We service winding and slitting lines in film and nonwoven factories, and we build our own handling equipment for them. Large, light rolls arrive standing on pallets. Two people now lift each one, turn it on its side and push it onto a machine's mandrel, which hurts backs and damages rolls. We need a column-mounted balancer arm, worked by compressed air, with a clamp that turns the load over. One operator should guide the roll by hand as if it weighed almost nothing.

The halls are indoors and full of fibre dust, and we allow no electric supply at the arm. If the air fails, the roll must stay gripped and the arm must stay where it is. Closing and opening the clamp must take both hands (ISO 13851, type IIIA).

We build 60 a year as a middle-priced product. Our workshop cuts, welds and machines steel. It cannot pay for dedicated moulds or dies, and two fitters with one crane put each arm together.

| Need | Target or limit |
|---|---|
| Roll | 50 kg, 900 to 1,000 mm diameter |
| Reach, column centre to roll centre, at any height | at least 2.8 m |
| Lowest grip on a standing roll, middle of grip | 300 mm above floor or lower |
| Turning | 90°, at 30° per second |
| Mandrel axis (existing machines) | 950 to 1,300 mm above floor |
| Swing about the column | at least 300° |
| Parked arm holds against a push at the roll's centre | 80 N |
| Rise of the arm if a roll is lost | at most 0.3 m |
| Air supply | 0.6 MPa, 12 mm hose |
| Floor plate | within 700 × 700 mm |
| Highest point in use | below 3.3 m |
| Mass without roll | at most 500 kg |

# The design

**What the roll does to the arm**

1. *Load cases.* The pads hold the roll 798 mm in front of the drop tube's axis, so its centre can be 3.33 m from the column. There 50 kg gives 50 × 9.81 × 3.33 = 1.6 kN m. The arm's own parts, estimated at 207 kg, add about 3.9 kN m. I design the column for 5.6 kN m from any side. The second case is the forearm swung square to the links, which twists them with about 2.5 kN m.

**Keeping the balance independent of reach**

2. *A parallelogram, then a folding forearm.* Two links of 1,170 mm lift an elbow that stays upright, and a 1,200 mm forearm swivels on it. The lift then feels only weight × 1,170 mm × the cosine of the link angle, wherever the forearm points. A trolley on one long boom would need a new balancing pressure at every reach.

3. *A rigid drop tube.* A rope below the arm would be cheaper, but the roll hangs 0.8 m off the line of lift. That is 390 N m, which a rope cannot carry. The tilt axis hangs 1,471 mm below the forearm, which lifts a 1,000 mm roll to 1,352 mm before sag. A tube 50 mm longer would lift it only to 1,302, and the column alone sags about 8 mm at full reach.

4. *Air, not a counterweight.* Arm and roll need about 2.6 kN m with the links level. On the 355 mm tail a counterweight would be 2,600 / (9.81 × 0.355) = 750 kg. Even on a 1 m tail it would be 265 kg, and the whole arm may weigh only 500.

5. *The lift cylinder.* A 160 mm bore with a 40 mm rod pulls 0.6 × 18,850 = 11.3 kN. That gives 4.0 kN m level, and 3.2 kN m at the top, where about 2.1 is needed. The tail is cranked 1.5°. The cylinder's lever divided by the cosine of the lift angle then stays between 349 and 358 mm, so one pressure balances the whole lift to within about 1.5%, or 33 N at the hand; friction comes on top and is to be measured. Two regulators supply the empty and the loaded balance, estimated at 0.31 and 0.39 MPa.

**Carrying the moment down to the floor**

6. *Column.* A 215.9 × 4 mm pipe sees 5.6 kN m / 138 cm³ = 40 MPa, so stiffness matters more than strength. Bolted joints at 775, 1,044 and 1,718 mm split the column into units for one crane. Each joint has eight M12 on a 275 mm circle, which take 5,600 / (4 × 0.1375) = 10 kN at most.

7. *Column swivel.* Two opposed 30218 taper bearings stand 205 mm apart over their outer faces and carry about 27 kN each. The eight M12 that hold the spindle sit on only a 136 mm circle and see 21 kN. Their seats are therefore milled and left bare, under hardened washers.

8. *Links.* Each of the four link pins has two sealed 3207 bearings, 103 mm apart in a 130 mm boss. With the forearm sideways, half the twist gives 1.25 / 0.103 = 12 kN per bearing, and the lift adds about 5. The catalogue static rating is near 28 kN. The upper link is a 70 mm square tube with 4.76 mm walls. Fish plates stiffen its root, and beyond them the lift bends it with 1.9 kN m / 24 cm³ = 79 MPa.

9. *Setting the elbow plumb.* The lower shoulder pin sits in sliding plates. Four M10 a side clamp each plate by friction, about 24 kN against 9 kN of thrust. The grub screws only set it.

10. *Forearm.* An 88.9 × 114.3 × 4 mm section sees about 2.2 kN m / 40 cm³ = 55 MPa across the conduit's first slot, the weakest section clear of the foot.

**Gripping and turning**

11. *One moving jaw.* Two moving jaws would keep the roll centred but need a second carriage. With one fixed jaw a 1,000 mm roll sits 45 mm off the tilt axis, which costs only 22 N m. The pads open from 880 to 1,080 mm. The 63 mm cylinder pulls 1,680 N, so two pads hold 490 N with a friction of 0.15, and rubber should give well over that. A hanging load needs twice the grip, so tests must show 0.3, or the cylinder must grow.

12. *Jaw moment.* The grip bends the fixed jaw's mount with 1,680 × 0.678 = 1,140 N m. Four M8, 106 mm apart in pairs, take 5.4 kN each. They bear on bosses through the thin-walled beam.

13. *Tilt.* An 80 mm cylinder on a 155 mm lever uses 219 of its 220 mm stroke for 90°. Its effective lever is 104 mm at one end and 114 at the other, so it gives at least 283 N m. The moving jaw and an off-centre roll need about 125, even if the fixed jaw balanced nothing. A rotary actuator would have to go into the tube's foot, beside the bearings; the lever lets me use a standard cylinder.

**Holding still without electricity**

14. *Brakes.* Springs apply a caliper on each swivel, and air releases it. The column brake gives 2 × 0.4 × 2,200 N × 0.182 m = 320 N m, the elbow 202 and the wrist 171.

15. *Loss of air or roll.* A spring-shut valve on the lift cylinder traps its air, and check valves hold clamp and tilt. Flow limiters slow the arm if the roll is lost. A roller valve feels the roll, so empty jaws cannot call up the loaded balance.

16. *Tilt only when high.* Turned over, the open jaw reaches 730 mm below the tilt axis. Switches allow tilting from about 1,020 mm upward and cancel it at 898. The jaw's corner swings 736 mm out, which leaves only 12 mm over a 150 mm pallet, so the switches must go up by the sag.

17. *Hoses.* The 12 mm supply rises through the hollow column spindle. A 21 mm conduit follows the lower link and passes through the elbow's 32 mm and the wrist's 25 mm bores.

**Making 60 a year without moulds or dies**

- Plates, flanges, cheeks and gussets: laser-cut steel, mostly mild, some bent or rolled.
- Links, forearm, drop tube, beam and columns: sawn S355 sections. Bearing seats are finished after welding, because welding pulls them out of line.
- Spindles and pins: turned 42CrMo4, with ground bearing seats on the spindles.
- Brake discs and cabinet: laser-cut stainless steel. Tilt lever: milled aluminium.
- Bought: cylinders, calipers, bearings, rails, valves, receiver and fittings.

**Assembly and service**

1. Weld, finish the bores, mask the bolted faces and paint.
2. Build the swivels on the bench.
3. Anchor and level the base; add swivel, upper column and head.
4. Pin on the links. Spacers slide in from outside, so the links enter their forks freely.
5. Fit receiver, cabinet and lift cylinder, then elbow, forearm, wrist and drop tube.
6. Fit tilt drive, handle, beam and jaws; run the hoses.
7. Set the elbow plumb, then set the balances and switches.

A new supply hose can be drawn in behind the old one. The cabinet's valves come out on one panel.

**Check against the brief**

| Target | Verdict |
|---|---|
| 50 kg roll | Stresses above reach 79 MPa, against a yield of 355; fatigue at welds and slots to be worked out, proof load to be tested |
| 900 to 1,000 mm rolls | Met: 880 to 1,080 mm |
| Reach 2.8 m | Met: 3.12 m at the top of the lift, the worst place |
| Grip at 300 mm | Met: 231 mm |
| 90° at 30°/s | Range met; speed to be tested |
| Mandrel 950 to 1,300 mm | Not yet shown: 1,352 mm at the very top with the largest roll. The column's sag takes 8 of the 52 mm to spare, which leaves 44 for the arm's own. With the forearm sideways the links' twist alone takes up to about 27 (1.25 × 1.17 / 109 × 2.0 m); full sag to be measured, and the drop tube shortened if it passes 52 mm |
| Swing 300° | Met: 330° |
| 80 N push | Level push: 96 N at the column, the weakest; pad friction to be tested. Up or down: missed, as the lift has no brake and gives on its air. A spring-applied rod lock on the lift cylinder must hold 2,600 / 0.355 = 7.3 kN of balance and 0.3 kN of push, and let go only once the cylinder's air carries the load again; room for it has to be found |
| Rise at most 0.3 m | Estimated 0.25 m; to be tested |
| Roll and arm held without air; two-hand control | Valves and two-hand block are drawn; to be tested. Shut-in air can leak, so the lift needs its rod lock, and clamp and tilt need locks too unless a leak test shows that they hold |
| 0.6 MPa, 12 mm hose, no electric supply | Met: one 12 mm hose, all controls pneumatic, forces worked out at 0.6 MPa |
| Fibre dust | Bearings are sealed or covered, but rails and brake discs lie open; covers to be laid out |
| Floor plate 700 mm | Met: 630 mm |
| Height 3.3 m | Met: 2.98 m |
| Mass 500 kg | Budget 390 kg; adding up the parts gives about 445 without lock, strips and dust covers; to be weighed |
| Middle price | Not costed; parts and hours to be priced before release |

Weak spots, all still open:

- A turned roll has the moving jaw beneath it, so it can go onto a mandrel but not onto a floor or pallet. The buyer has still to say whether it ever must.
- A hard 35 kN blow brings the wrist's stop tab to about its yield, by estimate. Its disc needs a stronger steel.
- Pressure cannot tell a roll that has landed from a jaw that has, so the operator must look before opening. Contact strips with air valves must cover all that can land before the roll, upright or turned. While pressed, they must keep the control from taking the roll as landed, so that the jaws stay shut and the loaded balance stays selected.

The model that follows lacks the lock, the strips and the dust covers, and its release waits for all of these steps:

1. Choose the lift's lock and place it.
2. Lay out the strips, raise the switching heights by their thickness, and try them on pallet and mandrel.
3. Measure the full sag, also with the forearm sideways.
4. Test the grip on dusty film.
5. Close the other points left open above.

design.py (build123d, millimetres) builds the pieces and their assembly, and ends with product, the parts list, where each made piece names the folder of its shop programs. Its other words: bodies: what moves as one, the first standing still; joins: how the copies of a body hold; joints: a tree, each at 0 in the pose drawn; stops: copies that meet at the end of a range; loops: pins that close a linkage; cables: drawn only; order: each copy with the way it comes from, and how far; show: about six seconds of the product at work; stands: false if it is held, hung or bolted down; mounted: what a wall, door or bench holds; carries: the load of its use; yearly: how many are made in a year; spec: the ratings, loads, sizes and flows of such a product; drives: what moves each axis; tools: tool points with their payload. Part 1 of 5:

FILE: design.py
"""Column-mounted pneumatic balancer arm with a side clamp that turns its load over."""

from math import acos, asin, atan2, cos, degrees, hypot, radians, sin, sqrt, tan
from types import SimpleNamespace

from build123d import *


# ---------------------------------------------------------------- stock and standard sizes
T2, T3, T4, T5, T6, T8, T10, T13, T16, T19, T25 = 1.9, 3.04, 3.42, 4.76, 6.35, 7.94, 9.53, 12.7, 15.88, 19.05, 25.4
G14, G38, G12, G34 = 13.157, 16.662, 20.955, 26.441  # ISO 228 pipe threads
PITCH = {4: 0.7, 5: 0.8, 6: 1, 8: 1.25, 10: 1.5, 12: 1.75, 16: 2, G14: 1.337, G38: 1.337, G12: 1.814, G34: 1.814}
CLEAR = {4: 4.5, 5: 5.5, 6: 6.6, 8: 9, 10: 11, 12: 13.5}
NUT = {6: (10, 5.2), 8: (13, 6.8), 10: (16, 8.4), 12: (18, 10.8), 16: (24, 14.8)}  # across flats, height
SINK_D = {4: 8.96, 5: 11.2}  # heads of ISO 10642
RIVET_NUT, RIVET_HEAD = {4: (6, 10), 5: (7, 12)}, 0.5  # hole and length of small-head rivet nuts
COUNTERBORE = {8: 14.5, 10: 17.5}
TAPERED = {90: (160, 32.5, 30, 26), 60: (110, 23.75, 22, 19), 45: (85, 20.75, 19, 16)}  # ISO 355 series 302: D, T, B, C
LOCK = {90: (120, 16, 1.75, 10, 2), 60: (80, 11, 1.5, 8, 2), 45: (65, 10, 1.25, 6, 1.5)}  # ISO 2982 KM and MB: nut, height, washer, tab, pitch
SEAL = {90: (110, 140, 12), 60: (75, 110, 10), 45: (55, 85, 8)}  # lip seal beside each size of bearing: shaft, seat, width
LOCK_TONGUE, LOCK_GROOVE_DEPTH = {90: 3.5, 60: 2.5, 45: 2.5}, {90: 4, 60: 3, 45: 3}  # the tongues of ISO 2982-2, and their grooves
SEAT_FIT, BALL_FIT, JOURNAL_FIT = 0.04, 0.012, 0.02  # interference of cups (P7), ball bearings (K7) and cones (m5, ground)
RUN_ON = 2  # a lock nut's thread runs on under the ring that it clamps
SEAT = {d: (sizes[0] - SEAT_FIT) / 2 for d, sizes in TAPERED.items()}  # radii
JOURNAL = {d: (d + JOURNAL_FIT) / 2 for d in TAPERED}

SWING, DROOP, FOLD, TWIST = -53, 11, 155, 97
LIFT_DOWN, LIFT_UP = 25, 35  # from level
COLUMN_RANGE = (-30, 300)
LIFT_RANGE = (DROOP - LIFT_DOWN, DROOP + LIFT_UP)
ELBOW_RANGE = (-157.5 - FOLD, 157.5 - FOLD)
WRIST_RANGE = (-170, 170)
TILT_RANGE = (0, 90)
SHOULDER_Z, LINK_GAP, LINK_L, TAIL_L = 2097, 175, 1170, 355
TAIL_CRANK = 1.5  # makes up for the cylinder's lean, so that one pressure balances the whole lift
ELBOW_X, FOREARM_L, DROP_L = 163, 1200, 1471
AIR_MPA = 0.6

# ---------------------------------------------------------------- pedestal and column
BASE_W, BASE_R, BASE_T, BASE_HOLE = 630, 35, T13, 196
ANCHOR_D, ANCHOR_AT, LEVEL_AT = 18, (90, 265), (197, 267)
PIPE_D, PIPE_WALL = 215.9, 4
SPOOL_Z, SHELF_Z, HEAD_Z = 775, 1044, 1718  # the three bolted joints
FLANGE_D, FLANGE_T, FLANGE_PILOT, FLANGE_BOLT_R = 310, T16, 190, 137.5
PEDESTAL_L = SPOOL_Z - FLANGE_T - BASE_T
SHELF_T, SHELF_L, SHELF_W = T13, 395, 260
SHELF_TOP = SHELF_Z + SHELF_T
COLUMN_L = HEAD_Z - FLANGE_T - SHELF_TOP
INLET_Z, OUTLET_Z, SOCKET_D, SOCKET_L, SOCKET_PROUD = 45, 45, 27, 17, 8  # hose glands in weld sockets, above the foot of each pipe
GUSSET_T, GUSSET_H, GUSSET_TOP, GUSSET_WAIST, GUSSET_TOE = T6, 460, 140, (205, 210), (358, 15)
RIB_T, RIB_W, RIB_H, RIB_TIP, RIB_SWEEP_R = T6, 30, 105, 5, 240
MOUNT_W, MOUNT_T = 38, T10
MOUNT_FACE = PIPE_D / 2 + MOUNT_T

# ---------------------------------------------------------------- disc brakes and swivel stops
DISC_T, DISC_PLANE = T5, 44  # the middle of a disc, from the face that its caliper stands on
COLUMN_DISC_R, ELBOW_DISC_R, WRIST_DISC_R = 195, 128, 110
DISC_VENT_D = 8
CALIPER_H, CALIPER_W, CALIPER_BACK, CALIPER_THROAT, CALIPER_NOSE_R, CALIPER_PISTON_X = 80, 60, 46, 25, 28, -13
CALIPER_HOLES, CALIPER_PORT_Z, PAD_LIFT = [(35, 20), (35, -20)], 66, 1
POST_Y, POST_D, POST_FOOT_D, POST_FOOT_L, POST_SPIGOT_L, POST_HOLE = 56, 24, 40, 33, 14, 24.5  # welded posts, for a blow of 35 kN
BUMPER_L, BUMPER_GAP, BUMPER_GRIP = 22, 2, 0.4  # a polyurethane sleeve on each post, clear of all that turns under it
STOP_LUG_T, STOP_LUG_CLEAR = T6, 5  # a lug on each face of the disc's tab, outside the pads' track
COLUMN_STOP = SimpleNamespace(r=COLUMN_DISC_R, span=COLUMN_RANGE, bumper=44, side=1, shoulder=0)
ELBOW_STOP = SimpleNamespace(r=ELBOW_DISC_R, span=ELBOW_RANGE, bumper=44, side=1, shoulder=0)
WRIST_STOP = SimpleNamespace(r=WRIST_DISC_R, span=WRIST_RANGE, bumper=36, side=-1, shoulder=8)  # its narrow tab stands on a shoulder of this height
SHOULDER_ANGLE, RUN_OUT_ANGLE = 20, 36  # to each side of the tab; the disc has no vents until the shoulder has run out
BRAKE_SEAT_T, BRAKE_SEAT_PLAIN, BRAKE_SEAT_POST = T16, 60, 84  # a caliper's seat reaches further on the side of its post
BRAKE_BLOCK, BRAKE_BLOCK_AT = (76.2, 130, T25), (10, 25)  # carries the column's caliper and post under the shelf

# ---------------------------------------------------------------- column swivel; heights from the spool's lower joint
COLUMN_DISC_Z = SHELF_Z - T25 - DISC_PLANE - DISC_T / 2 - SPOOL_Z
SPOOL_TOP, SPOOL_PILOT, SPOOL_BORE, SPOOL_SCREW_R, SPOOL_SCREW_DEPTH = 205, 175, 146.05, 97, 18
SPOOL_PIPE_TOP, SPOOL_SPIGOT_D, SPOOL_SHOULDER = 170, PIPE_D - 2 * PIPE_WALL - 0.6, 7  # pipe between two seat rings; the upper seam is dressed flush
CUP_SHOULDERS = (TAPERED[90][1], SPOOL_TOP - TAPERED[90][1])
LOWER_SEAT_PROFILE = [(SEAT[90], -5), (FLANGE_PILOT / 2, -5), (FLANGE_PILOT / 2, CUP_SHOULDERS[0] + SPOOL_SHOULDER), (SPOOL_BORE / 2, CUP_SHOULDERS[0] + SPOOL_SHOULDER), (SPOOL_BORE / 2, CUP_SHOULDERS[0]), (SEAT[90], CUP_SHOULDERS[0])]
UPPER_SEAT_PROFILE = [(SPOOL_BORE / 2, CUP_SHOULDERS[1] - SPOOL_SHOULDER), (SPOOL_SPIGOT_D / 2, CUP_SHOULDERS[1] - SPOOL_SHOULDER), (SPOOL_SPIGOT_D / 2, SPOOL_PIPE_TOP), (PIPE_D / 2, SPOOL_PIPE_TOP), (PIPE_D / 2, COLUMN_DISC_Z),
                      (SPOOL_PILOT / 2, COLUMN_DISC_Z), (SPOOL_PILOT / 2, SPOOL_TOP), (SEAT[90], SPOOL_TOP), (SEAT[90], CUP_SHOULDERS[1]), (SPOOL_BORE / 2, CUP_SHOULDERS[1])]
SEAL_CAP_D, SEAL_CAP_H, SEAL_CAP_SEAT_Z, SEAL_CAP_SCREW_Z, GREASE_Z, GREASE_WAY, GREASE_THREAD = 213, 47, 13, 30, 9, 46, 12
SEAL_CAP_PROFILE = [(SPOOL_PILOT / 2 + 0.1, 0), (SEAL_CAP_D / 2, 0), (SEAL_CAP_D / 2, SEAL_CAP_H), (85, SEAL_CAP_H), (85, SEAL_CAP_SEAT_Z + SEAL[90][2]), (SEAL[90][1] / 2, SEAL_CAP_SEAT_Z + SEAL[90][2]),
                    (SEAL[90][1] / 2, SEAL_CAP_SEAT_Z), (62, SEAL_CAP_SEAT_Z), (62, 5), (SPOOL_PILOT / 2 + 0.1, 5)]
FLANGE_SEAT_D, FLANGE_SEAT, WASHER_12 = 170, 0.5, (13, 24, 2.5)  # bare milled seats on both sides of the spindle's flange, and hardened washers, keep its bolts' preload
COLUMN_HEAD_TOP, COLUMN_HEAD_T, COLUMN_HEAD_PILOT, COLUMN_HEAD_BOLT_R, COLUMN_SPINDLE_END = SHELF_Z - FLANGE_T + FLANGE_SEAT - SPOOL_Z, 20, 80, 68, -25
SPINDLE_FLANGE_BORE = COLUMN_HEAD_PILOT + 0.4
COLUMN_BORE, ELBOW_BORE, WRIST_BORE, ELBOW_HOUSING_BORE, HOUSING_BORE = 69.85, 32, 25, 101.6, 76.2  # hose ways and the bores of heavy tube
COLUMN_THREAD = (COLUMN_SPINDLE_END, RUN_ON)
COLUMN_SPINDLE_PROFILE = [(COLUMN_BORE / 2, COLUMN_SPINDLE_END), (45, COLUMN_THREAD[0]), (45, COLUMN_THREAD[1]), (JOURNAL[90], COLUMN_THREAD[1] + 1), (JOURNAL[90], SPOOL_TOP), (SEAL[90][0] / 2, SPOOL_TOP), (SEAL[90][0] / 2, COLUMN_HEAD_TOP - COLUMN_HEAD_T),
                          (82, COLUMN_HEAD_TOP - COLUMN_HEAD_T), (82, COLUMN_HEAD_TOP), (COLUMN_HEAD_PILOT / 2, COLUMN_HEAD_TOP), (COLUMN_HEAD_PILOT / 2, COLUMN_HEAD_TOP + 5), (COLUMN_BORE / 2, COLUMN_HEAD_TOP + 5)]

# ---------------------------------------------------------------- links
TUBE_W, LINK_WALL, TUBE_R = 69.85, 4.76, 7
BOSS_D, BOSS_L, BOSS_BORE, LINK_END = 88.9, 130, 64.9, 31
PIN_D, PIN_FIT, PIN_THREAD, BALL_D, BALL_W = 35, 0.02, 16, 72, 27  # 3207 bearings
SPACER_D, SLEEVE_RIB = 42, (63, 6)  # spacers go in through the cheeks, and are faced to the welded fork's width; a rib centres the inner sleeve
FISH_T, FISH_R, FISH_L, FISH_TIP_R = T8, 60, 295, 40
TAIL_T, TAIL_R, TAIL_TIP_R, TAIL_LAP = T10, 58, 38, 110
TAIL_IN = TUBE_W / 2 + FISH_T
EYE_W, EYE_D, EYE_L = 43, 80, 125  # ISO 8139 rod end for M36 x 2
STAY_T, STAY_H, STAY_X, STAY_ANGLE = T5, 56, 150, 12
CAP_D, CAP_T, CAP_EAR, CAP_EAR_R = 48, T6, 28, 8.5
BALL_SEAT, FREE_SEAT, BALL_FLOAT = (BALL_D - BALL_FIT) / 2, (BALL_D + 0.02) / 2, 0.5  # the near bearing is pressed in and locates; the far one slides in a deeper G7 seat
BOSS_PROFILE = [(FREE_SEAT, -BOSS_L / 2), (BOSS_D / 2, -BOSS_L / 2), (BOSS_D / 2, BOSS_L / 2), (BALL_SEAT, BOSS_L / 2), (BALL_SEAT, BOSS_L / 2 - BALL_W),
                (BOSS_BORE / 2, BOSS_L / 2 - BALL_W), (BOSS_BORE / 2, BALL_W + BALL_FLOAT - BOSS_L / 2), (FREE_SEAT, BALL_W + BALL_FLOAT - BOSS_L / 2)]

# ---------------------------------------------------------------- head; heights from the floor
HEAD_FOOT, HEAD_TOP, HEAD_W, HEAD_CORNER, CHEEK_T = HEAD_Z + FLANGE_T, 2255, 200, 45, T13
HEAD_IN = 86
HEAD_OUT = HEAD_IN + CHEEK_T
ROOF_W, WEB_T, WEB_X = 106, T13, 76
HEAD_WINDOW, WEB_WINDOW, WINDOW_R = (122, 156), (116, 140), 15
LOWER_Z = SHOULDER_Z - LINK_GAP
SLIDE_W, SLIDE_UNDER, SLIDE_H, SLIDE_T, SLIDE_TRAVEL = 94, 32, 70, T19, 5  # the lower pin slides to set the elbow plumb
WING_T, SPACER_PLAY = 5, 1  # the slide's slotted wings run under the jack blocks, whose screws then clamp it to the bare cheek; the cheek's slot is only a clearance
BLOCK_W, BLOCK_X, BLOCK_HOLES_Z, BLOCK_JACK_Z = 46, 75, (24, 54), 39
SLIDE_L = 2 * BLOCK_X + BLOCK_W
LEDGE_L, LEDGE_W, LEDGE_H = 196, 15.875, 15  # its top is milled on the welded head, with the bores of the upper pin
BUFFER_D, BUFFER_H, BUFFER_STUD = 25, 20, 12  # they only quiet the stop; the cylinder's cushioned ends carry the arm
TAIL_EDGE = radians(LIFT_UP - TAIL_CRANK) - asin((TAIL_R - TAIL_TIP_R) / TAIL_L)
FRONT_WEB_H = LOWER_Z - (WEB_X + BUFFER_D / 2) * tan(radians(LIFT_DOWN)) - TUBE_W / 2 / cos(radians(LIFT_DOWN)) - BUFFER_H - HEAD_FOOT
REAR_WEB_H = SHOULDER_Z - (WEB_X + BUFFER_D / 2) * tan(TAIL_EDGE) - TAIL_R / cos(TAIL_EDGE) - BUFFER_H - HEAD_FOOT
REAR_BUFFER_Y = TAIL_IN + TAIL_T / 2

# ---------------------------------------------------------------- lift cylinder (ISO 15552); heights from its foot pin
LIFT_BORE, LIFT_ROD, LIFT_STROKE, LIFT_CAP_W, LIFT_CAP_T, LIFT_TIE, LIFT_PISTON = 160, 40, 360, 180, 50, 140, 80
LIFT_EAR, LIFT_FORK_W, LIFT_SPARE = 30, 70, 4
LIFT_BARREL_Z = LIFT_EAR + LIFT_CAP_T
LIFT_BARREL_L = LIFT_STROKE + LIFT_PISTON
FOOT_X, FOOT_H = -338, 30
FOOT_Z = SHELF_TOP + FOOT_H
LUG_T, LUG_R, LUG_LOW, LUG_KNEE = T19, 26, 32, -235
PIVOT_D, BUSH_D, BUSH_L, BUSH_FIT = 20, 25, 25, 0.05  # both cylinders' pivots
SWITCH_LIFTS = (-LIFT_DOWN, 8.5, 14.5)  # air switches on a tie rod feel the piston at the bottom stop, where "high" ends and where it begins
TAIL_DRAWN, TAIL_LOW, *TAIL_SWITCHED = [(-TAIL_L * cos(radians(TAIL_CRANK - up)) - FOOT_X, SHOULDER_Z + TAIL_L * sin(radians(TAIL_CRANK - up)) - FOOT_Z)
                                        for up in (-DROOP, LIFT_UP, *SWITCH_LIFTS)]  # the rod's pin
LIFT_DRAWN, LIFT_SHUT = hypot(*TAIL_DRAWN), hypot(*TAIL_LOW) - LIFT_SPARE
LIFT_SWITCHES_Z = [hypot(*tail) - LIFT_SHUT + LIFT_BARREL_Z + LIFT_PISTON / 2 for tail in TAIL_SWITCHED]

# ---------------------------------------------------------------- receiver and cabinet
TANK_D, TANK_L, TANK_Y, TANK_Z, TANK_PORTS, TANK_BOLT_AT = 127, 370, -208, 1375, (98, -104), (20, 171)
TANK_BAR_L = 70
CABINET, CABINET_Z, CABINET_BOLT_AT, CABINET_BAR_L = (356, 425, 122), 1382, (145, 192), 340
FOLD_R, LID_LIP, LID_SCREW, LID_HOLE = 2, 24, 16, 5  # folded boxes: inside radius, lip of the lid, its screws below the lid's face
CABINET_PORT_Z, CABINET_SIDE_PORT = 60, 16  # the side port takes the tubes of the lift switches
CABINET_TOP_PORTS, CABINET_BOTTOM_PORTS = [(-105, 28), (20, 16), (60, 16), (100, 16), (130, 16)], [(0, 16), (60, 16), (120, 16), (150, 16)]  # across, diameter
PANEL, PANEL_Z = (320, 405), T2 + NUT[8][1]
FILTER_AT, ISLAND_AT, REGULATORS_AT, VALVE_HOLES = (60, -70), (0, 80), [(-110, -60), (-45, -60)], (-17, 17)
VALVE_PORT_Z = CABINET_PORT_Z - PANEL_Z - T3
DOOR_Z = CABINET[2] + T2  # the door's outside
KNOB_D, GAUGE_D, DOOR_GAP, SHUT_OFF_X, GAUGE_Y = 36, 42, 2.5, -50, -52  # knobs and gauges stand through the door
HINGES_Y, HINGE_L, HINGE_REACH, HINGE_T, HINGE_R, HINGE_HOLES, HINGE_SCREW = (-140, 140), 32, 34, T2, 4, (8, 24), 25  # along the hinge from its middle, and from its pin
HINGE_X, HINGE_Z = CABINET[0] / 2 + RIVET_HEAD + HINGE_R, DOOR_Z + RIVET_HEAD + HINGE_R
LATCH_AT, LATCH_HOLE, KEEPER_Z, DOOR_RANGE = (-140, -175), 22, 90, (0, 110)  # the latch's cam turns behind a screw in the cabinet's floor

# ---------------------------------------------------------------- elbow; from its upper pin
ELBOW_IN, ELBOW_CHEEK_T, ELBOW_R, ELBOW_TOP, ELBOW_FRONT, ELBOW_UNDER = 75, T10, 54, 50, 248, -95
ELBOW_OUT = ELBOW_IN + ELBOW_CHEEK_T
BELLY_ANGLE, BELLY_FLAT, BELLY_RETURN, BELLY_INSET = 65, 10, 25, 2
BELLY_START = (ELBOW_R * sin(radians(BELLY_ANGLE)), -LINK_GAP - ELBOW_R * cos(radians(BELLY_ANGLE)))
BELLY_END = (BELLY_START[0] + BELLY_FLAT * cos(radians(BELLY_ANGLE)), BELLY_START[1] + BELLY_FLAT * sin(radians(BELLY_ANGLE)))
BELLY_R = (ELBOW_UNDER - BELLY_END[1]) / (1 - cos(radians(BELLY_ANGLE)))
BELLY_STRIP = dict(t=T3, width=2 * ELBOW_IN, flat=BELLY_FLAT, right=(-BELLY_RETURN, BELLY_R + BELLY_INSET, 0), left=(BELLY_ANGLE, ELBOW_R - BELLY_INSET - T3, 0))
DECK_BACK, DECK_T, DECK_INSET, ELBOW_WEB_T = 85, T6, 4, T10
ELBOW_HOUSING_D, ELBOW_HOUSING_Z, ELBOW_CONES, ELBOW_CAP_SCREW_R = 133.35, (-97, 52), (-90, 40), 61  # inside
ELBOW_HOUSING_PROFILE = [(SEAT[60], ELBOW_HOUSING_Z[0]), (ELBOW_HOUSING_D / 2, ELBOW_HOUSING_Z[0]), (ELBOW_HOUSING_D / 2, ELBOW_HOUSING_Z[1]), (SEAT[60], ELBOW_HOUSING_Z[1]), (SEAT[60], ELBOW_CONES[1] - TAPERED[60][1]),
                         (ELBOW_HOUSING_BORE / 2, ELBOW_CONES[1] - TAPERED[60][1]), (ELBOW_HOUSING_BORE / 2, ELBOW_CONES[0] + TAPERED[60][1]), (SEAT[60], ELBOW_CONES[0] + TAPERED[60][1])]
ELBOW_CAP_T, ELBOW_CAP_BORE, M5_DEPTH = 15, 26, 12
ELBOW_CAP_PROFILE = [(ELBOW_CAP_BORE / 2, -25), (32, -25), (32, -ELBOW_CAP_T), (ELBOW_HOUSING_D / 2, -ELBOW_CAP_T), (ELBOW_HOUSING_D / 2, 0), (SEAT[60] - 0.1, 0), (SEAT[60] - 0.1, 3), (47, 3), (47, -11), (ELBOW_CAP_BORE / 2, -11)]
ELBOW_DISC_Z, ELBOW_DISC_PILOT, ELBOW_DISC_SCREW_R, ELBOW_SPINDLE_END = 58, 90, 54, -106
DOWEL_D, DOWEL_L, DOWEL_R, DOWEL_ANGLES = 12, 20, 58, (22.5, 157.5, 202.5, 337.5)  # ISO 8752 spring pins carry the stop's blow into the spindle
DOWEL_WALL, DOWEL_SLIT, DOWEL_PLAY = 2.5, 1, 0.2  # they grip in plain drilled holes; those of the disc are wider by what two jigs may differ
ELBOW_FLANGE_D, ELBOW_FLANGE_TOP, FOOT_PILOT = 170, 80, 60
ELBOW_THREAD = (ELBOW_SPINDLE_END, ELBOW_CONES[0] + RUN_ON)
ELBOW_SPINDLE_PROFILE = [(ELBOW_BORE / 2, ELBOW_SPINDLE_END), (30, ELBOW_THREAD[0]), (30, ELBOW_THREAD[1]), (JOURNAL[60], ELBOW_THREAD[1] + 1), (JOURNAL[60], ELBOW_CONES[1]), (SEAL[60][0] / 2, ELBOW_CONES[1]), (SEAL[60][0] / 2, ELBOW_DISC_Z), (ELBOW_DISC_PILOT / 2, ELBOW_DISC_Z),
                         (ELBOW_DISC_PILOT / 2, ELBOW_DISC_Z + DISC_T), (ELBOW_FLANGE_D / 2, ELBOW_DISC_Z + DISC_T), (ELBOW_FLANGE_D / 2, ELBOW_FLANGE_TOP), (FOOT_PILOT / 2, ELBOW_FLANGE_TOP),
                         (FOOT_PILOT / 2, ELBOW_FLANGE_TOP + 5), (ELBOW_BORE / 2, ELBOW_FLANGE_TOP + 5)]
BRAKE_SHELF_Z, BRAKE_SHELF_GUSSET = ELBOW_DISC_Z + DISC_T / 2 - DISC_PLANE, (72, 26)

# ---------------------------------------------------------------- forearm; from its underside on the elbow axis
FOREARM_W, FOREARM_H, FOREARM_WALL, FOREARM_BACK, FOREARM_NOSE, FOREARM_BEVEL = 88.9, 114.3, 4, 64, 48, 30
HEEL_T, HEEL_R = T5, 5  # heel, flanks and underside are welded to the foot all round, with a 4 mm throat
HEEL_SETBACK = HEEL_R * tan(radians(22.5))
HEEL_STRIP = dict(t=HEEL_T, width=FOREARM_W, flat=FOREARM_H - FOREARM_BEVEL - HEEL_SETBACK, right=(45, HEEL_R, FOREARM_BEVEL * sqrt(2) - HEEL_SETBACK - HEEL_T))
FOOT_T, FOOT_BOLT_R, FOOT_BOLT_ANGLES = T19, 75, (53, 76, 104, 127)  # each head stands 7 or more from flank and gusset, clear of their fillets
FOOT_JACK_R, FOOT_JACK_ANGLES = 66, (65, 115)
FOOT_SHIM_T, FOOT_SHIM_GAP = 0.46, 2  # the jack screws only lift the bare forearm; half shims, picked to level it, carry the load
FOREARM_GUSSET_H, ROOT_GUSSET_W, NOSE_GUSSET_W, HEEL_GUSSET = 90, 38, 21, (15, 70)
CONDUIT_D, CONDUIT_HOLE, CONDUIT_SLOT_L = 21, 30, 70
CLIP_H, CLIP_SEAT, DROP_CONDUIT_Y = 22, 10, 20  # the conduit's middle and its screw's head, over the tube
LINK_CLIPS, FOREARM_CLIPS, DROP_CLIPS = (420, LINK_L - 420), (450, 750), (550, 950)
FOREARM_SLOTS = (215, FOREARM_L - 150)  # the conduit leaves and re-enters the tube
HAND_HOLE, HAND_HOLES = 50, (10, FOREARM_L - 10)  # in the top, where the conduit turns

# ---------------------------------------------------------------- wrist; from the forearm's underside
HOUSING_D, WRIST_PAD_D, WRIST_PAD_T, WRIST_FLANGE_T, WRIST_BOLT_R = 101.6, 133, 13, 12, 58.5
WRIST_END, WRIST_CONES, WRIST_SPINDLE_TOP = -157, (-146, -28), -12
WRIST_PAD_PROFILE = [(HOUSING_BORE / 2, -WRIST_PAD_T - 3), (SEAT[45] - 0.05, -WRIST_PAD_T - 3), (SEAT[45] - 0.05, -WRIST_PAD_T), (WRIST_PAD_D / 2, -WRIST_PAD_T), (WRIST_PAD_D / 2, 0), (HOUSING_BORE / 2, 0)]
WRIST_HOUSING_PROFILE = [(SEAT[45], WRIST_END), (HOUSING_D / 2, WRIST_END), (HOUSING_D / 2, -WRIST_PAD_T - WRIST_FLANGE_T), (WRIST_PAD_D / 2, -WRIST_PAD_T - WRIST_FLANGE_T), (WRIST_PAD_D / 2, -WRIST_PAD_T), (SEAT[45], -WRIST_PAD_T),
                         (SEAT[45], WRIST_CONES[1] - TAPERED[45][1]), (HOUSING_BORE / 2, WRIST_CONES[1] - TAPERED[45][1]), (HOUSING_BORE / 2, WRIST_CONES[0] + TAPERED[45][1]), (SEAT[45], WRIST_CONES[0] + TAPERED[45][1])]
DROP_FLANGE_D, DROP_FLANGE_T, DROP_PILOT, DROP_BOLT_R, WRIST_HEAD_Z = 126, T13, 50, 52, (-178, -160)
WRIST_THREAD = (WRIST_SPINDLE_TOP, WRIST_CONES[1] - RUN_ON)
WRIST_SPINDLE_PROFILE = [(WRIST_BORE / 2, WRIST_HEAD_Z[0] - 10), (DROP_PILOT / 2, WRIST_HEAD_Z[0] - 10), (DROP_PILOT / 2, WRIST_HEAD_Z[0]), (DROP_FLANGE_D / 2, WRIST_HEAD_Z[0]), (DROP_FLANGE_D / 2, WRIST_HEAD_Z[1]),
                         (SEAL[45][0] / 2, WRIST_HEAD_Z[1]), (SEAL[45][0] / 2, WRIST_CONES[0]), (JOURNAL[45], WRIST_CONES[0]), (JOURNAL[45], WRIST_THREAD[1] - 1),
                         (22.5, WRIST_THREAD[1]), (22.5, WRIST_THREAD[0]), (WRIST_BORE / 2, WRIST_SPINDLE_TOP)]
WRIST_BRAKE_Z = WRIST_HEAD_Z[0] - DISC_T / 2 + DISC_PLANE

# ---------------------------------------------------------------- drop tube, tilt drive and handle; from the tilt axis
DROP_WALL, DROP_FOOT, DROP_SLOT_Z = FOREARM_WALL, 38, 1160
DROP_TOP = DROP_L + WRIST_HEAD_Z[0] - DISC_T - DROP_FLANGE_T
TILT_HOUSING_X, TILT_CONES = (-40, 42), (-30, 32)  # inside
TILT_HOUSING_PROFILE = [(SEAT[45], TILT_HOUSING_X[0]), (HOUSING_D / 2, TILT_HOUSING_X[0]), (HOUSING_D / 2, TILT_HOUSING_X[1]), (SEAT[45], TILT_HOUSING_X[1]), (SEAT[45], TILT_CONES[1] - TAPERED[45][1]),
                        (HOUSING_BORE / 2, TILT_CONES[1] - TAPERED[45][1]), (HOUSING_BORE / 2, TILT_CONES[0] + TAPERED[45][1]), (SEAT[45], TILT_CONES[0] + TAPERED[45][1])]
LEVER_FRONT, LEVER_T, LEVER_L, LEVER_HUB_R, LEVER_TIP_R, LEVER_ANGLE, LEVER_FORK, LEVER_FORK_X = -42, 60, 155, 50, 27, 45, 29, 96
LEVER_BACK = LEVER_FRONT - LEVER_T
KEY_W, KEY_H, KEY_L, KEY_SEAT, KEY_HUB, KEY_X = 14, 9, 56, 5.5, 3.8, -71  # DIN 6885
LEVER_BORE = 45.05
TILT_SHAFT_END, SHAFT_FLANGE_T = -118, 12
TILT_X, TILT_PIVOT = LEVER_FRONT - LEVER_T / 2, (-140, 715)
TILT_BRACKET_Z, TILT_BRACKET_X, TILT_BRACKET_Y, TILT_GUSSET, TILT_LUG_R = 758, (-110, 45), (-180, 30), (60, 60), 21
AIR_63 = SimpleNamespace(bore=63, width=75, rod=20, thread=16, cap=38, piston=45, tie=56.5, screw=8)  # ISO 15552
AIR_80 = SimpleNamespace(bore=80, width=93, rod=25, thread=20, cap=40, piston=48, tie=72, screw=10)
AIR_BOSS, AIR_PORT = 45, 18
TILT_STROKE, TILT_EAR, TILT_FORK_W, CLEVIS_T, TILT_SPARE, SMALL_EYE_L, SMALL_EYE_W, SMALL_EYE_GRIP = 220, 36, 65, 14, 0.5, 77, 25, 28  # the stroke's ends are the stops; the rod end sets level
TILT_PIN = (-LEVER_L * cos(radians(LEVER_ANGLE)), LEVER_L * sin(radians(LEVER_ANGLE)))
TILT_DRAWN = hypot(TILT_PIN[0] - TILT_PIVOT[0], TILT_PIN[1] - TILT_PIVOT[1])
TILT_ROD_L = TILT_DRAWN - TILT_EAR - AIR_80.cap - TILT_SPARE - SMALL_EYE_L + SMALL_EYE_GRIP
TILT_VALVE, TILT_VALVE_AT, TILT_VALVE_HOLES, TILT_TEE_Z = (35, 110, 22), (-10, 462), [(10, -20), (-10, 20)], 595  # on the drop tube's far side
GROOVE_AT = 15  # the cylinders' switch grooves, from the middle of each side
VENT_D = 4  # lets the air out of closed tubes in welding
HANDLE_X, HANDLE_Z, HANDLE_W, HANDLE_H, HANDLE_D, HANDLE_WALL, HANDLE_R = -374, 169, 444, 510, 20.637, 2, 40
UPRIGHT_W, UPRIGHT_R, UPRIGHT_L = 28.575, 3, 536
UPRIGHT_VENTS = [UPRIGHT_L / 2 + z for z in (-HANDLE_H / 2, -HANDLE_H / 2 + 30, HANDLE_H / 2)]  # two open into the bows
ARM_Z, ARM_W, ARM_H, ARM_WALL, ARM_R = 228, 38.1, 50.8, 2.5, 4
TUBE_CLAMP, TUBE_CLAMP_HOLES = (102, 78, T10), [(y, z) for y in (-42, 42) for z in (-28, 0, 28)]
UPRIGHT_CLAMP, UPRIGHT_CLAMP_HOLES = (60, 88, T6), [(y, z) for y in (-20, 20) for z in (-35, 35)]
ARM_FRONT = -TUBE_W / 2 - TUBE_CLAMP[2]
ARM_L = ARM_FRONT - (HANDLE_X + UPRIGHT_W / 2 + UPRIGHT_CLAMP[2])
BOX, BOX_Y, BOX_Z, BUTTONS, BUTTON_HOLE, BOX_PORT_Z, BOX_PORT_D, GLAND_H = (80, 238, 68), 150, 172, (-72, -24, 24, 72), 22.3, 26, 16, 22
LOGIC, LOGIC_X = (18, 60, 36), 26.5  # a small valve beside the buttons of each box
ARM_CONDUIT_Z, ARM_TIES_X, TIE_W, TIE_T = 268, (-135, -275), 4.8, 1.2
STRAP_L, STRAP_W, STRAP_T, STRAP_Z, STRAP_OVER = 130, 19, T5, 104, 26
SADDLE_W, SADDLE_H, SADDLE_T, SADDLE_GAP, SADDLE_SCREW = 46, 25, T16, 0.5, 17

# ---------------------------------------------------------------- clamp; from the tilt axis
# A roll is taken from and set on a pallet upright. Turned over it lies above the moving jaw, and goes onto a mandrel with its axis 950 to 1300 over the floor.
BEAM_X, BEAM_W, BEAM_WALL, BEAM_L = 120, 76.2, 3.175, 1150
HUB_W, HUB_T, HUB_PILOT, HUB_BOLT_R, HUB_SINK, HUB_SCREW_Y, HUB_SCREW_DEPTH = 110, T25, 30, 43, 12, (-18, 18), 15
HUB_BORE = HUB_PILOT + 0.04
HUB_X = BEAM_X - BEAM_W / 2 - HUB_T
HUB_BOLT_ANGLES = (30, 150, 210, 330)
TILT_THREAD = (TILT_SHAFT_END, LEVER_BACK + RUN_ON)
TILT_SHAFT_PROFILE = [(0, TILT_SHAFT_END), (22.5, TILT_THREAD[0]), (22.5, TILT_THREAD[1]), (JOURNAL[45], TILT_THREAD[1] + 1), (JOURNAL[45], TILT_CONES[1]), (SEAL[45][0] / 2, TILT_CONES[1]), (SEAL[45][0] / 2, HUB_X - SHAFT_FLANGE_T), (55, HUB_X - SHAFT_FLANGE_T), (55, HUB_X),
                      (HUB_PILOT / 2, HUB_X), (HUB_PILOT / 2, HUB_X + 4), (0, HUB_X + 4)]
BEAM_BOSS_D, BEAM_BOSS_HOLE, BEAM_BOSS_THREAD = 15.875, 16, 16  # tapped bosses, welded through the beam and dressed flush
BEAM_PLATE_T, BEAM_PLATE_AT = T10, (18, 40)
BEAM_SLEEVE_W, BEAM_SLEEVE_WALL, BEAM_SLEEVE_R, BEAM_SLEEVE_L = 88.9, T5, 9, 130
BEAM_SLEEVE_RISE = (BEAM_SLEEVE_W - BEAM_W) / 2 - BEAM_SLEEVE_WALL  # half of the play on the beam
JAW_SLEEVE_Y, SLEEVE_SCREWS_Y, SLEEVE_HOLE, END_RING_L = 490, (-36, 36), 10, 18
DOUBLER, SLEEVE_BOLT_AT = (BEAM_SLEEVE_L - 4, 64, T10), (53, 20)  # four bolts draw the sleeve's doubled back onto bosses in the beam, and carry the jaw's moment
ROOT_X, ROOT_T = BEAM_X + BEAM_SLEEVE_RISE + BEAM_SLEEVE_W / 2, T13
ROOT_TONGUE = 36  # on the fixed jaw's inner side it lengthens the welds to the sleeve
JAW_Y, JAW_L, JAW_H, JAW_W, JAW_R = 468, 745, 190, 63, 55
JAW_SKIN = dict(t=T2, width=JAW_H - 2 * T3, flat=JAW_L - JAW_R, right=(90, JAW_R - T2, JAW_W - T4 - JAW_R))
PAD_X, PAD_H, PAD_T, FACING_T, PAD_FLAT, PAD_R, PAD_ANGLE, PAD_SCREW_ANGLE, PAD_SCREW_Z = 619, 200, T5, 5, 30, 400, 15.5, 12, (-76, 0, 76)
FACING_HOLE, FACING_SINK = 12, 1.2
PAD_BAR_D, PAD_BAR_Y, PAD_BAR_HOLE, PAD_GAP, PAD_RANGE = 19.05, 15, 19.4, 3, (-5, 5)  # each pad rocks on an upright bar in its jaw, and so beds on a roll gripped off centre
PAD_SPACER_D, PAD_SPACER_L, PAD_SEAT_D, PAD_SLOT = 10, 10, 10.2, (15, 10.4)
PAD_BAR_SEAT = PAD_BAR_Y + PAD_GAP - PAD_SPACER_L
ROLL_VALVE_X, ROLL_VALVE, ROLL_VALVE_HOLES, ROLL_PIVOT_Z = PAD_X - 160, (56, 30, 20), [(20, 0), (38, 0)], 11  # a roller lever on the fixed jaw feels the roll
ROLL_LEVER_L, ROLL_LEVER_ANGLE, ROLL_LEVER_RANGE = 70, 60, (0, 45)
PAD_STRIP = dict(t=PAD_T, width=PAD_H, flat=PAD_FLAT, right=(PAD_ANGLE, PAD_R, 0), left=(PAD_ANGLE, PAD_R, 0))
FACING_STRIP = dict(t=FACING_T, width=PAD_H, flat=PAD_FLAT, right=(PAD_ANGLE, PAD_R - FACING_T, 0), left=(PAD_ANGLE, PAD_R - FACING_T, 0))
CLAMP_STROKE, CLAMP_SPARE, CLAMP_X, CLAMP_REAR_Y, CLAMP_ROD_L, ROD_LUG_Y = 200, 30, 248, 55, 442, -427  # the pads shut to 880, so the piston stalls on the smallest roll
CLAMP_FRONT_Y = CLAMP_REAR_Y - 2 * AIR_63.cap - AIR_63.piston - CLAMP_STROKE
CYLINDER_FOOT, CYLINDER_FOOT_Y, CYLINDER_FOOT_HOLES = (130, BEAM_W, T10), -270, (-45, 45)
RAIL_Y, RAIL_L, RAIL_W, RAIL_H, RAIL_SEAT = -370, 400, 23, 22, 13  # profile rail, size 25
RAIL_HOLES = [60 * k - 180 for k in range(7)]
RAIL_BAR, RAIL_BED, RAIL_GROOVE = (31.75, 9.525), 6.5, RAIL_W + 0.1  # welded on the beam; the rail's groove is milled afterwards
RAIL_Z = BEAM_W / 2 + RAIL_BED
RAIL_STOP_D, RAIL_STOP_H, RAIL_STOP_Y = 20, 15, RAIL_L / 2 + 11  # a buffer beyond each rail's inner end keeps the runners on it
RAIL_BAR_ENDS, RAIL_BAR_HOLES = (-RAIL_L / 2, RAIL_STOP_Y + RAIL_STOP_D / 2 + 3), [*RAIL_HOLES, RAIL_STOP_Y]
RUNNER, RUNNER_HOLES, RUNNERS_Y = (48, 84, 36), 35, (-245, -355)  # width, length, height over the rail's foot
CARRIAGE_Y, CARRIAGE_L, CARRIAGE_BACK, CARRIAGE_T, CARRIAGE_THREAD, CARRIAGE_SCREWS_Y = -488, 144, 26, T13, 14, (-61, 38, 61)
CARRIAGE_REACH = 285  # the plates run inward from the jaw to the runners, the upper one over its rail
CARRIAGE_Z = RAIL_Z + RUNNER[2]

PX, NX, PY, NY, PZ, NZ = (1, 0, 0), (-1, 0, 0), (0, 1, 0), (0, -1, 0), (0, 0, 1), (0, 0, -1)
STANDING, HANGING = (Align.CENTER, Align.CENTER, Align.MIN), (Align.CENTER, Align.CENTER, Align.MAX)


# ================================================================ features and sketches
def at(x=0, y=0, z=0, up=PZ, along=None):
    """A place whose z points up and whose x points along."""
    return Location(Plane((x, y, z), x_dir=along or (PY if abs(up[0]) == 1 else PX), z_dir=up))


def polar(r, angles):
    return [(r * cos(radians(a)), r * sin(radians(a))) for a in angles]


def circle_of(r, count, start=0):
    return polar(r, [start + 360 * k / count for k in range(count)])


def corners(x, y):
    return [(x, y), (-x, y), (-x, -y), (x, -y)]


def on_face(points, z):
    return [(x, y, z) for x, y in points]


def broken(profile, edge=0.5):
    """An anticlockwise half section (r, z) with its square outer corners chamfered."""
    points = []
    for a, b, c in zip([profile[-1], *profile], profile, [*profile[1:], profile[0]]):
        if b[0] > 0 and (b[0] - a[0]) * (c[1] - b[1]) - (b[1] - a[1]) * (c[0] - b[0]) > 1:
            points += [tuple(v + (w - v) * edge / hypot(q[0] - b[0], q[1] - b[1]) for v, w in zip(b, q)) for q in (a, c)]
        else:
            points.append(b)
    return points


def half_section(profile):
    with BuildSketch(Plane.XZ) as section:
        Polygon(*profile, align=None)
    return section.sketch


def ring_profile(bore, outside, length):
    return [(bore / 2, 0), (outside / 2, 0), (outside / 2, length), (bore / 2, length)]


def pin_profile(length):
    return [(0, 0), ((PIN_D - PIN_FIT) / 2, 0), ((PIN_D - PIN_FIT) / 2, length), (0, length)]


def tube_section(w, h, wall, r, plane=Plane.XY):
    with BuildSketch(plane) as section:
        RectangleRounded(w, h, r)
        RectangleRounded(w - 2 * wall, h - 2 * wall, r - wall, mode=Mode.SUBTRACT)
    return section.sketch


def tapered_outline(r0, x1, r1):
    """Two circles, at the origin and at x1, and the tangents between them."""
    lean = (r0 - r1) / x1
    with BuildSketch() as outline:
        with BuildLine():
            big = ThreePointArc((r0 * lean, r0 * sqrt(1 - lean ** 2)), (-r0 * x1 / abs(x1), 0), (r0 * lean, -r0 * sqrt(1 - lean ** 2)))
            small = ThreePointArc((x1 + r1 * lean, r1 * sqrt(1 - lean ** 2)), (x1 + r1 * x1 / abs(x1), 0), (x1 + r1 * lean, -r1 * sqrt(1 - lean ** 2)))
            Line(big @ 0, small @ 0)
            Line(big @ 1, small @ 1)
        make_face()
    return outline.sketch


def strip_section(t, width, flat, right=None, left=None):
    """The edge of a bent strip: a flat on z = 0, and at each end (angle, inside radius, straight leg); positive angles fold up."""
    with BuildSketch(Plane.XZ.offset(-width / 2)) as edge:
        with BuildLine():
            for z in (0, t):
                Line((-flat / 2, z), (flat / 2, z))
            for side, bend in ((1, right), (-1, left)):
                ends = [(side * flat / 2, z) for z in (0, t)]
                if bend:
                    angle, r, leg = bend
                    centre = t + r if angle > 0 else -r
                    arcs = [JernArc(p, (side, 0), abs(centre - p[1]), side * angle) for p in ends]
                    ends = [Line(a @ 1, a @ 1 + (a % 1) * leg) @ 1 if leg else a @ 1 for a in arcs]
                Line(*ends)
        make_face()
    return edge.sketch


class Bore(BasePartObject):
    """A plain hole down from each place."""

    def __init__(self, d, depth):
        super().__init__(Solid.make_cylinder(d / 2, depth, Plane((0, 0, -depth))), mode=Mode.SUBTRACT)


class BlindTap(BasePartObject):
    """A blind tapped hole down from each place; the tap drill goes three pitches deeper."""

    def __init__(self, d, depth):
        r, end = round(d - PITCH[d] + 0.01, 1) / 2, depth + 3 * PITCH[d]
        points = [(0, 0), (d / 2, 0), (d / 2, -depth), (r, -depth), (r, -end), (0, -end - 0.6 * r)]
        super().__init__(Solid.revolve(Face(Wire.make_polygon([(x, 0, z) for x, z in points])), 360, Axis.Z), mode=Mode.SUBTRACT)


class Sunk(BasePartObject):
    """A hole with a 90 degree mouth: a countersink, or the lead-in of a bore."""

    def __init__(self, d, mouth, depth):
        points = [(0, 0), (mouth / 2, 0), (d / 2, (d - mouth) / 2), (d / 2, -depth), (0, -depth)]
        super().__init__(Solid.revolve(Face(Wire.make_polygon([(x, 0, z) for x, z in points])), 360, Axis.Z), mode=Mode.SUBTRACT)


def post_radius(stop):
    return stop.r + stop.shoulder + BUMPER_GAP + stop.bumper / 2


def post_at(stop):
    """The stop post, from the disc's axis, with the caliper on +x."""
    return sqrt(post_radius(stop) ** 2 - POST_Y ** 2), stop.side * POST_Y


def caliper_holes(disc_r):
    return [(disc_r + x, y) for x, y in CALIPER_HOLES]


def post_angle(stop):
    return degrees(asin(POST_Y / post_radius(stop)))


COLUMN_TAB = SWING - post_angle(COLUMN_STOP) + sum(COLUMN_RANGE) / 2
ELBOW_TAB = post_angle(ELBOW_STOP) + 180 - sum(ELBOW_RANGE) / 2 - FOLD
WRIST_TAB = post_angle(WRIST_STOP) + 90 - sum(WRIST_RANGE) / 2 - TWIST
FLANGE_BOLTS = circle_of(FLANGE_BOLT_R, 8, 22.5)
HEAD_JACKS = circle_of(FLANGE_BOLT_R, 4)
LEVELLERS = corners(*LEVEL_AT) + corners(*LEVEL_AT[::-1])
SPOOL_SCREWS = circle_of(SPOOL_SCREW_R, 8)
GREASE_ANGLES = [22.5 + 90 * k for k in range(4)]
COLUMN_HEAD_BOLTS = circle_of(COLUMN_HEAD_BOLT_R, 8)
ELBOW_DISC_SCREWS = circle_of(ELBOW_DISC_SCREW_R, 8)
ELBOW_DOWELS = polar(DOWEL_R, DOWEL_ANGLES)
ELBOW_CAP_SCREWS = circle_of(ELBOW_CAP_SCREW_R, 4, 45)
FOOT_BOLTS = polar(FOOT_BOLT_R, [s * a for s in (1, -1) for a in FOOT_BOLT_ANGLES])
FOOT_JACKS = polar(FOOT_JACK_R, [s * a for s in (1, -1) for a in FOOT_JACK_ANGLES])
WRIST_BOLTS = polar(WRIST_BOLT_R, (70, 110, 250, 290))  # beside the forearm, where a key reaches them from above
DROP_BOLTS = circle_of(DROP_BOLT_R, 8, 22.5)
HUB_BOLTS = polar(HUB_BOLT_R, HUB_BOLT_ANGLES)
CLAMP_TIES, TILT_TIES = [corners(size.tie / 2, size.tie / 2) for size in (AIR_63, AIR_80)]
VALVE_SCREWS = [(x + dx, y) for x, y in (FILTER_AT, *REGULATORS_AT) for dx in VALVE_HOLES] + [(ISLAND_AT[0] + x, ISLAND_AT[1] + y) for x, y in corners(110, 25)]
RECEIVER_BAR_HOLES = [(s * TANK_BOLT_AT[0], 0) for s in (1, -1)]
BRAKE_BLOCK_POST = (post_at(COLUMN_STOP)[0] - COLUMN_DISC_R, POST_Y)
WING_SLOTS = [(s * BLOCK_X, z - SLIDE_UNDER) for s in (1, -1) for z in BLOCK_HOLES_Z]
CHEEK_TAPS = [(x, LOWER_Z + z) for x, z in WING_SLOTS]
ELBOW_PINS = [(0, 0), (0, -LINK_GAP)]
EAR_SCREWS = [(x, y + s * CAP_EAR) for x, y in ELBOW_PINS for s in (1, -1)]
SHAFT_BOLTS = polar(HUB_BOLT_R, [a + LEVER_ANGLE for a in HUB_BOLT_ANGLES])
STRAP_HOLES = [(STRAP_L / 2 - STRAP_OVER + s * SADDLE_SCREW, 0) for s in (1, -1)]
CARRIAGE_HOLES = [(y, s * (CARRIAGE_Z + CARRIAGE_T / 2)) for s in (1, -1) for y in CARRIAGE_SCREWS_Y]
JAW_SLOTS = [(PAD_X - JAW_L / 2, z) for z in PAD_SCREW_Z]
JAW_TAPS = [(ROLL_VALVE_X - JAW_L / 2 - x, z) for x, z in ROLL_VALVE_HOLES]
BEAM_BOSSES = corners(*BEAM_PLATE_AT) + [(0, JAW_SLEEVE_Y + y) for y in SLEEVE_SCREWS_Y]
SLEEVE_BOLTS = corners(*SLEEVE_BOLT_AT)
CROSS_BOSSES = [(CYLINDER_FOOT_Y + y, 0) for y in CYLINDER_FOOT_HOLES] + [(JAW_SLEEVE_Y + y, z) for y, z in SLEEVE_BOLTS]
SLEEVE_BACK_HOLES = [(-BEAM_SLEEVE_W / 2, y, z + BEAM_SLEEVE_RISE) for y, z in SLEEVE_BOLTS]
TILT_VALVE_NUTS = [(TILT_VALVE_AT[0] + x, -TUBE_W / 2, TILT_VALVE_AT[1] + z) for x, z in TILT_VALVE_HOLES]
LOGIC_HOLES = [(LOGIC_X, y) for y in VALVE_HOLES]
CABINET_NUTS_Y, DOOR_NUTS_Y = [[y + s * d for y in HINGES_Y for d in HINGE_HOLES] for s in (-1, 1)]

DOOR_HOLES = [*[(x, y, KNOB_D + 2 * DOOR_GAP) for x, y in (*REGULATORS_AT, (FILTER_AT[0] + SHUT_OFF_X, FILTER_AT[1]))],
              *[(x, y, GAUGE_D + 2 * DOOR_GAP) for x, y in (*[(x, y + GAUGE_Y) for x, y in REGULATORS_AT], FILTER_AT)],
              *[(HINGE_X - HINGE_SCREW, y, RIVET_NUT[4][0]) for y in DOOR_NUTS_Y], (*LATCH_AT, LATCH_HOLE)]
PAD_SCREWS = [Pos(s * PAD_FLAT / 2, y, PAD_T + PAD_R) * Rot(0, -s * PAD_SCREW_ANGLE, 0) * Pos(0, 0, -PAD_R) for s in (1, -1) for y in PAD_SCREW_Z]


# ================================================================ pedestal and column
def make_base_plate():
    with BuildPart() as plate:
        with BuildSketch():
            RectangleRounded(BASE_W, BASE_W, BASE_R)
            Circle(BASE_HOLE / 2, mode=Mode.SUBTRACT)
        extrude(amount=BASE_T)
        with Locations(*corners(*ANCHOR_AT), *corners(*ANCHOR_AT[::-1])):
            Hole(ANCHOR_D / 2)  # for M16 floor anchors
        with Locations(*LEVELLERS):
            Hole(12 / 2)
    return plate.part


def column_pipe(length, union_z):
    with BuildPart() as pipe:
        revolve(half_section(ring_profile(PIPE_D - 2 * PIPE_WALL, PIPE_D, length)), Axis.Z)
        with Locations(at(0, PIPE_D / 2, union_z, PY)):
            Bore(SOCKET_D, 2 * PIPE_WALL)
    return pipe.part


def make_pedestal_pipe():
    return column_pipe(PEDESTAL_L, INLET_Z)


def make_column_pipe():
    return column_pipe(COLUMN_L, OUTLET_Z)


def make_base_gusset():
    with BuildPart() as gusset:
        with BuildSketch():
            with BuildLine():
                Polyline(GUSSET_TOE, (GUSSET_TOE[0], 0), (PIPE_D / 2, 0), (PIPE_D / 2, GUSSET_H), (GUSSET_TOP - 15, GUSSET_H))
                RadiusArc((GUSSET_TOP - 15, GUSSET_H), (GUSSET_TOP, GUSSET_H - 15), 15)
                ThreePointArc((GUSSET_TOP, GUSSET_H - 15), GUSSET_WAIST, GUSSET_TOE)
            make_face()
        extrude(amount=GUSSET_T, dir=PZ)
    return gusset.part


def rib(width, height):
    with BuildPart() as plate:
        with BuildSketch():
            Polygon((0, 0), (width, 0), (width, RIB_TIP), (RIB_TIP, height), (0, height), align=None)
        extrude(amount=RIB_T)
    return plate.part


def make_flange_rib():
    with BuildPart() as plate:
        with BuildSketch():
            with BuildLine():
                Polyline((RIB_TIP, RIB_H), (0, RIB_H), (0, 0), (RIB_W, 0), (RIB_W, RIB_TIP))
                RadiusArc((RIB_W, RIB_TIP), (RIB_TIP, RIB_H), RIB_SWEEP_R)
            make_face()
        extrude(amount=RIB_T, dir=PZ)
    return plate.part


def flange(bore, holes=(), hole_d=0):
    with BuildPart() as plate:
        with BuildSketch():
            Circle(FLANGE_D / 2)
            Circle(bore / 2, mode=Mode.SUBTRACT)
        extrude(amount=FLANGE_T)
        with Locations(*FLANGE_BOLTS):
            Hole(CLEAR[12] / 2)
        if holes:
            with Locations(*holes):
                Hole(hole_d / 2)
    return plate.part


def make_column_flange():
    return flange(FLANGE_PILOT + 0.4)


def make_spindle_flange():
    with BuildPart() as plate:
        add(flange(SPINDLE_FLANGE_BORE, COLUMN_HEAD_BOLTS, CLEAR[12]))
        with Locations(at(z=FLANGE_T), at(up=NZ)):
            Bore(FLANGE_SEAT_D, FLANGE_SEAT)
    return plate.part


def make_head_flange():
    with BuildPart() as plate:
        add(flange(COLUMN_HEAD_PILOT, HEAD_JACKS, 10))
        with BuildSketch():
            RectangleRounded(*HEAD_WINDOW, WINDOW_R)
        extrude(amount=FLANGE_T, mode=Mode.SUBTRACT)
    return plate.part


def make_shelf():
    touch = 180 - degrees(atan2(SHELF_W / 2, SHELF_L) + acos(FLANGE_D / 2 / hypot(SHELF_L, SHELF_W / 2)))
    left, right = polar(FLANGE_D / 2, (touch, -touch))
    with BuildPart() as shelf:
        with BuildSketch() as outline:
            with BuildLine():
                Polyline(left, (-SHELF_L, SHELF_W / 2), (-SHELF_L, -SHELF_W / 2), right)
                ThreePointArc(right, (FLANGE_D / 2, 0), left)
            make_face()
            fillet(outline.vertices().group_by(Axis.X)[0], 12)
            Circle(FLANGE_PILOT / 2, mode=Mode.SUBTRACT)
        extrude(amount=SHELF_T, dir=PZ)
        with Locations(*FLANGE_BOLTS):
            Hole(CLEAR[12] / 2)
        with Locations(*[(-COLUMN_DISC_R - x, y) for x, y in CALIPER_HOLES]):
            Hole(CLEAR[8] / 2)
    return shelf.part


def make_foot_lug():
    """Carries the lift cylinder's foot, and stiffens the shelf against its pull."""
    with BuildPart() as lug:
        with BuildSketch():
            with BuildLine():
                crown = CenterArc((FOOT_X, FOOT_H), LUG_R, 50, 130)
                Polyline(crown @ 1, (FOOT_X - LUG_R, 0), (-PIPE_D / 2, 0), (-PIPE_D / 2, RIB_H), (LUG_KNEE, LUG_LOW), (FOOT_X + 1.5 * LUG_R, LUG_LOW), crown @ 0)
            make_face()
        extrude(amount=LUG_T, dir=PZ)
        with Locations((FOOT_X, FOOT_H)):
            Hole(BUSH_D / 2)
    return lug.part


def drilled_plate(length, width, t, holes=(), hole_d=0, r=3):
    with BuildPart() as plate:
        with BuildSketch():
            RectangleRounded(length, width, r) if r else Rectangle(length, width)
        extrude(amount=t)
        if holes:
            with Locations(*holes):
                Hole(hole_d / 2)
    return plate.part


def make_receiver_bar():
    return drilled_plate(TANK_BAR_L, MOUNT_W, MOUNT_T, RECEIVER_BAR_HOLES, 8)


def make_cabinet_bar():
    return drilled_plate(CABINET_BAR_L, MOUNT_W, MOUNT_T, [(s * CABINET_BOLT_AT[0], 0) for s in (1, -1)], CLEAR[8])


# ================================================================ swivels and brakes
def make_column_housing():
    return turned([(r, z + FLANGE_T) for r, z in ring_profile(PIPE_D - 2 * PIPE_WALL, PIPE_D, SPOOL_PIPE_TOP - FLANGE_T)])


def make_lower_seat():
    return turned(broken(LOWER_SEAT_PROFILE, 1))


def make_upper_seat():
    with BuildPart() as seat:
        revolve(half_section(broken(UPPER_SEAT_PROFILE, 1)), Axis.Z)
        with Locations(*on_face(SPOOL_SCREWS, COLUMN_DISC_Z)):
            BlindTap(8, SPOOL_SCREW_DEPTH)
    return seat.part


def make_seal_cap():
    with BuildPart() as cap:
        revolve(half_section(broken(SEAL_CAP_PROFILE, 1)), Axis.Z)
        with Locations(*on_face(SPOOL_SCREWS, SEAL_CAP_H)):
            Bore(CLEAR[8], SEAL_CAP_H)
            Bore(COUNTERBORE[8], SEAL_CAP_H - SEAL_CAP_SCREW_Z)
        with Locations(*[Rot(0, 0, a) * at(SEAL_CAP_D / 2, 0, GREASE_Z, PX) for a in GREASE_ANGLES]):
            Bore(5, GREASE_WAY)  # grease ways, shut by screws
            Bore(6, GREASE_THREAD)
    return cap.part


def lock_groove(d, thread):
    """The groove for a tab washer's tongue, on +x, open at the spindle's end."""
    end, stop = thread
    with BuildSketch(Plane.YZ.offset(d / 2 - LOCK_GROOVE_DEPTH[d])) as groove:
        with Locations((0, end)):
            SlotCenterToCenter(2 * abs(stop - end), LOCK[d][3], rotation=90)
    return groove.sketch


def make_column_spindle():
    with BuildPart() as spindle:
        revolve(half_section(broken(COLUMN_SPINDLE_PROFILE, 1)), Axis.Z)
        with Locations(*on_face(COLUMN_HEAD_BOLTS, COLUMN_HEAD_TOP)):
            Bore(12, COLUMN_HEAD_T)
        extrude(lock_groove(90, COLUMN_THREAD), LOCK_GROOVE_DEPTH[90], mode=Mode.SUBTRACT)
    return spindle.part


def stop_tab(stop, inner, tab_at=0):
    """Stands out from the radius "inner", and is hollowed to the bumper, which it meets at both ends of the swivel's range."""
    half, tip = (360 - (stop.span[1] - stop.span[0])) / 2, min(post_radius(stop), stop.r + CALIPER_THROAT) - 1
    foot = half if not stop.shoulder else SHOULDER_ANGLE if inner > stop.r else RUN_OUT_ANGLE
    flank = [(stop.r + stop.shoulder, SHOULDER_ANGLE), (stop.r + stop.shoulder + BUMPER_GAP, half)] if stop.shoulder else []
    with BuildSketch() as tab:
        with BuildLine():
            root, rim = CenterArc((0, 0), inner, tab_at - foot, 2 * foot), CenterArc((0, 0), tip, tab_at - half, 2 * half)
            for end, side in ((0, -1), (1, 1)):
                Polyline(root @ end, *[polar(r, [tab_at + side * angle])[0] for r, angle in flank], rim @ end)
        make_face()
        with Locations(*polar(post_radius(stop), (tab_at - half, tab_at + half))):
            Circle(stop.bumper / 2, mode=Mode.SUBTRACT)
    return tab.sketch
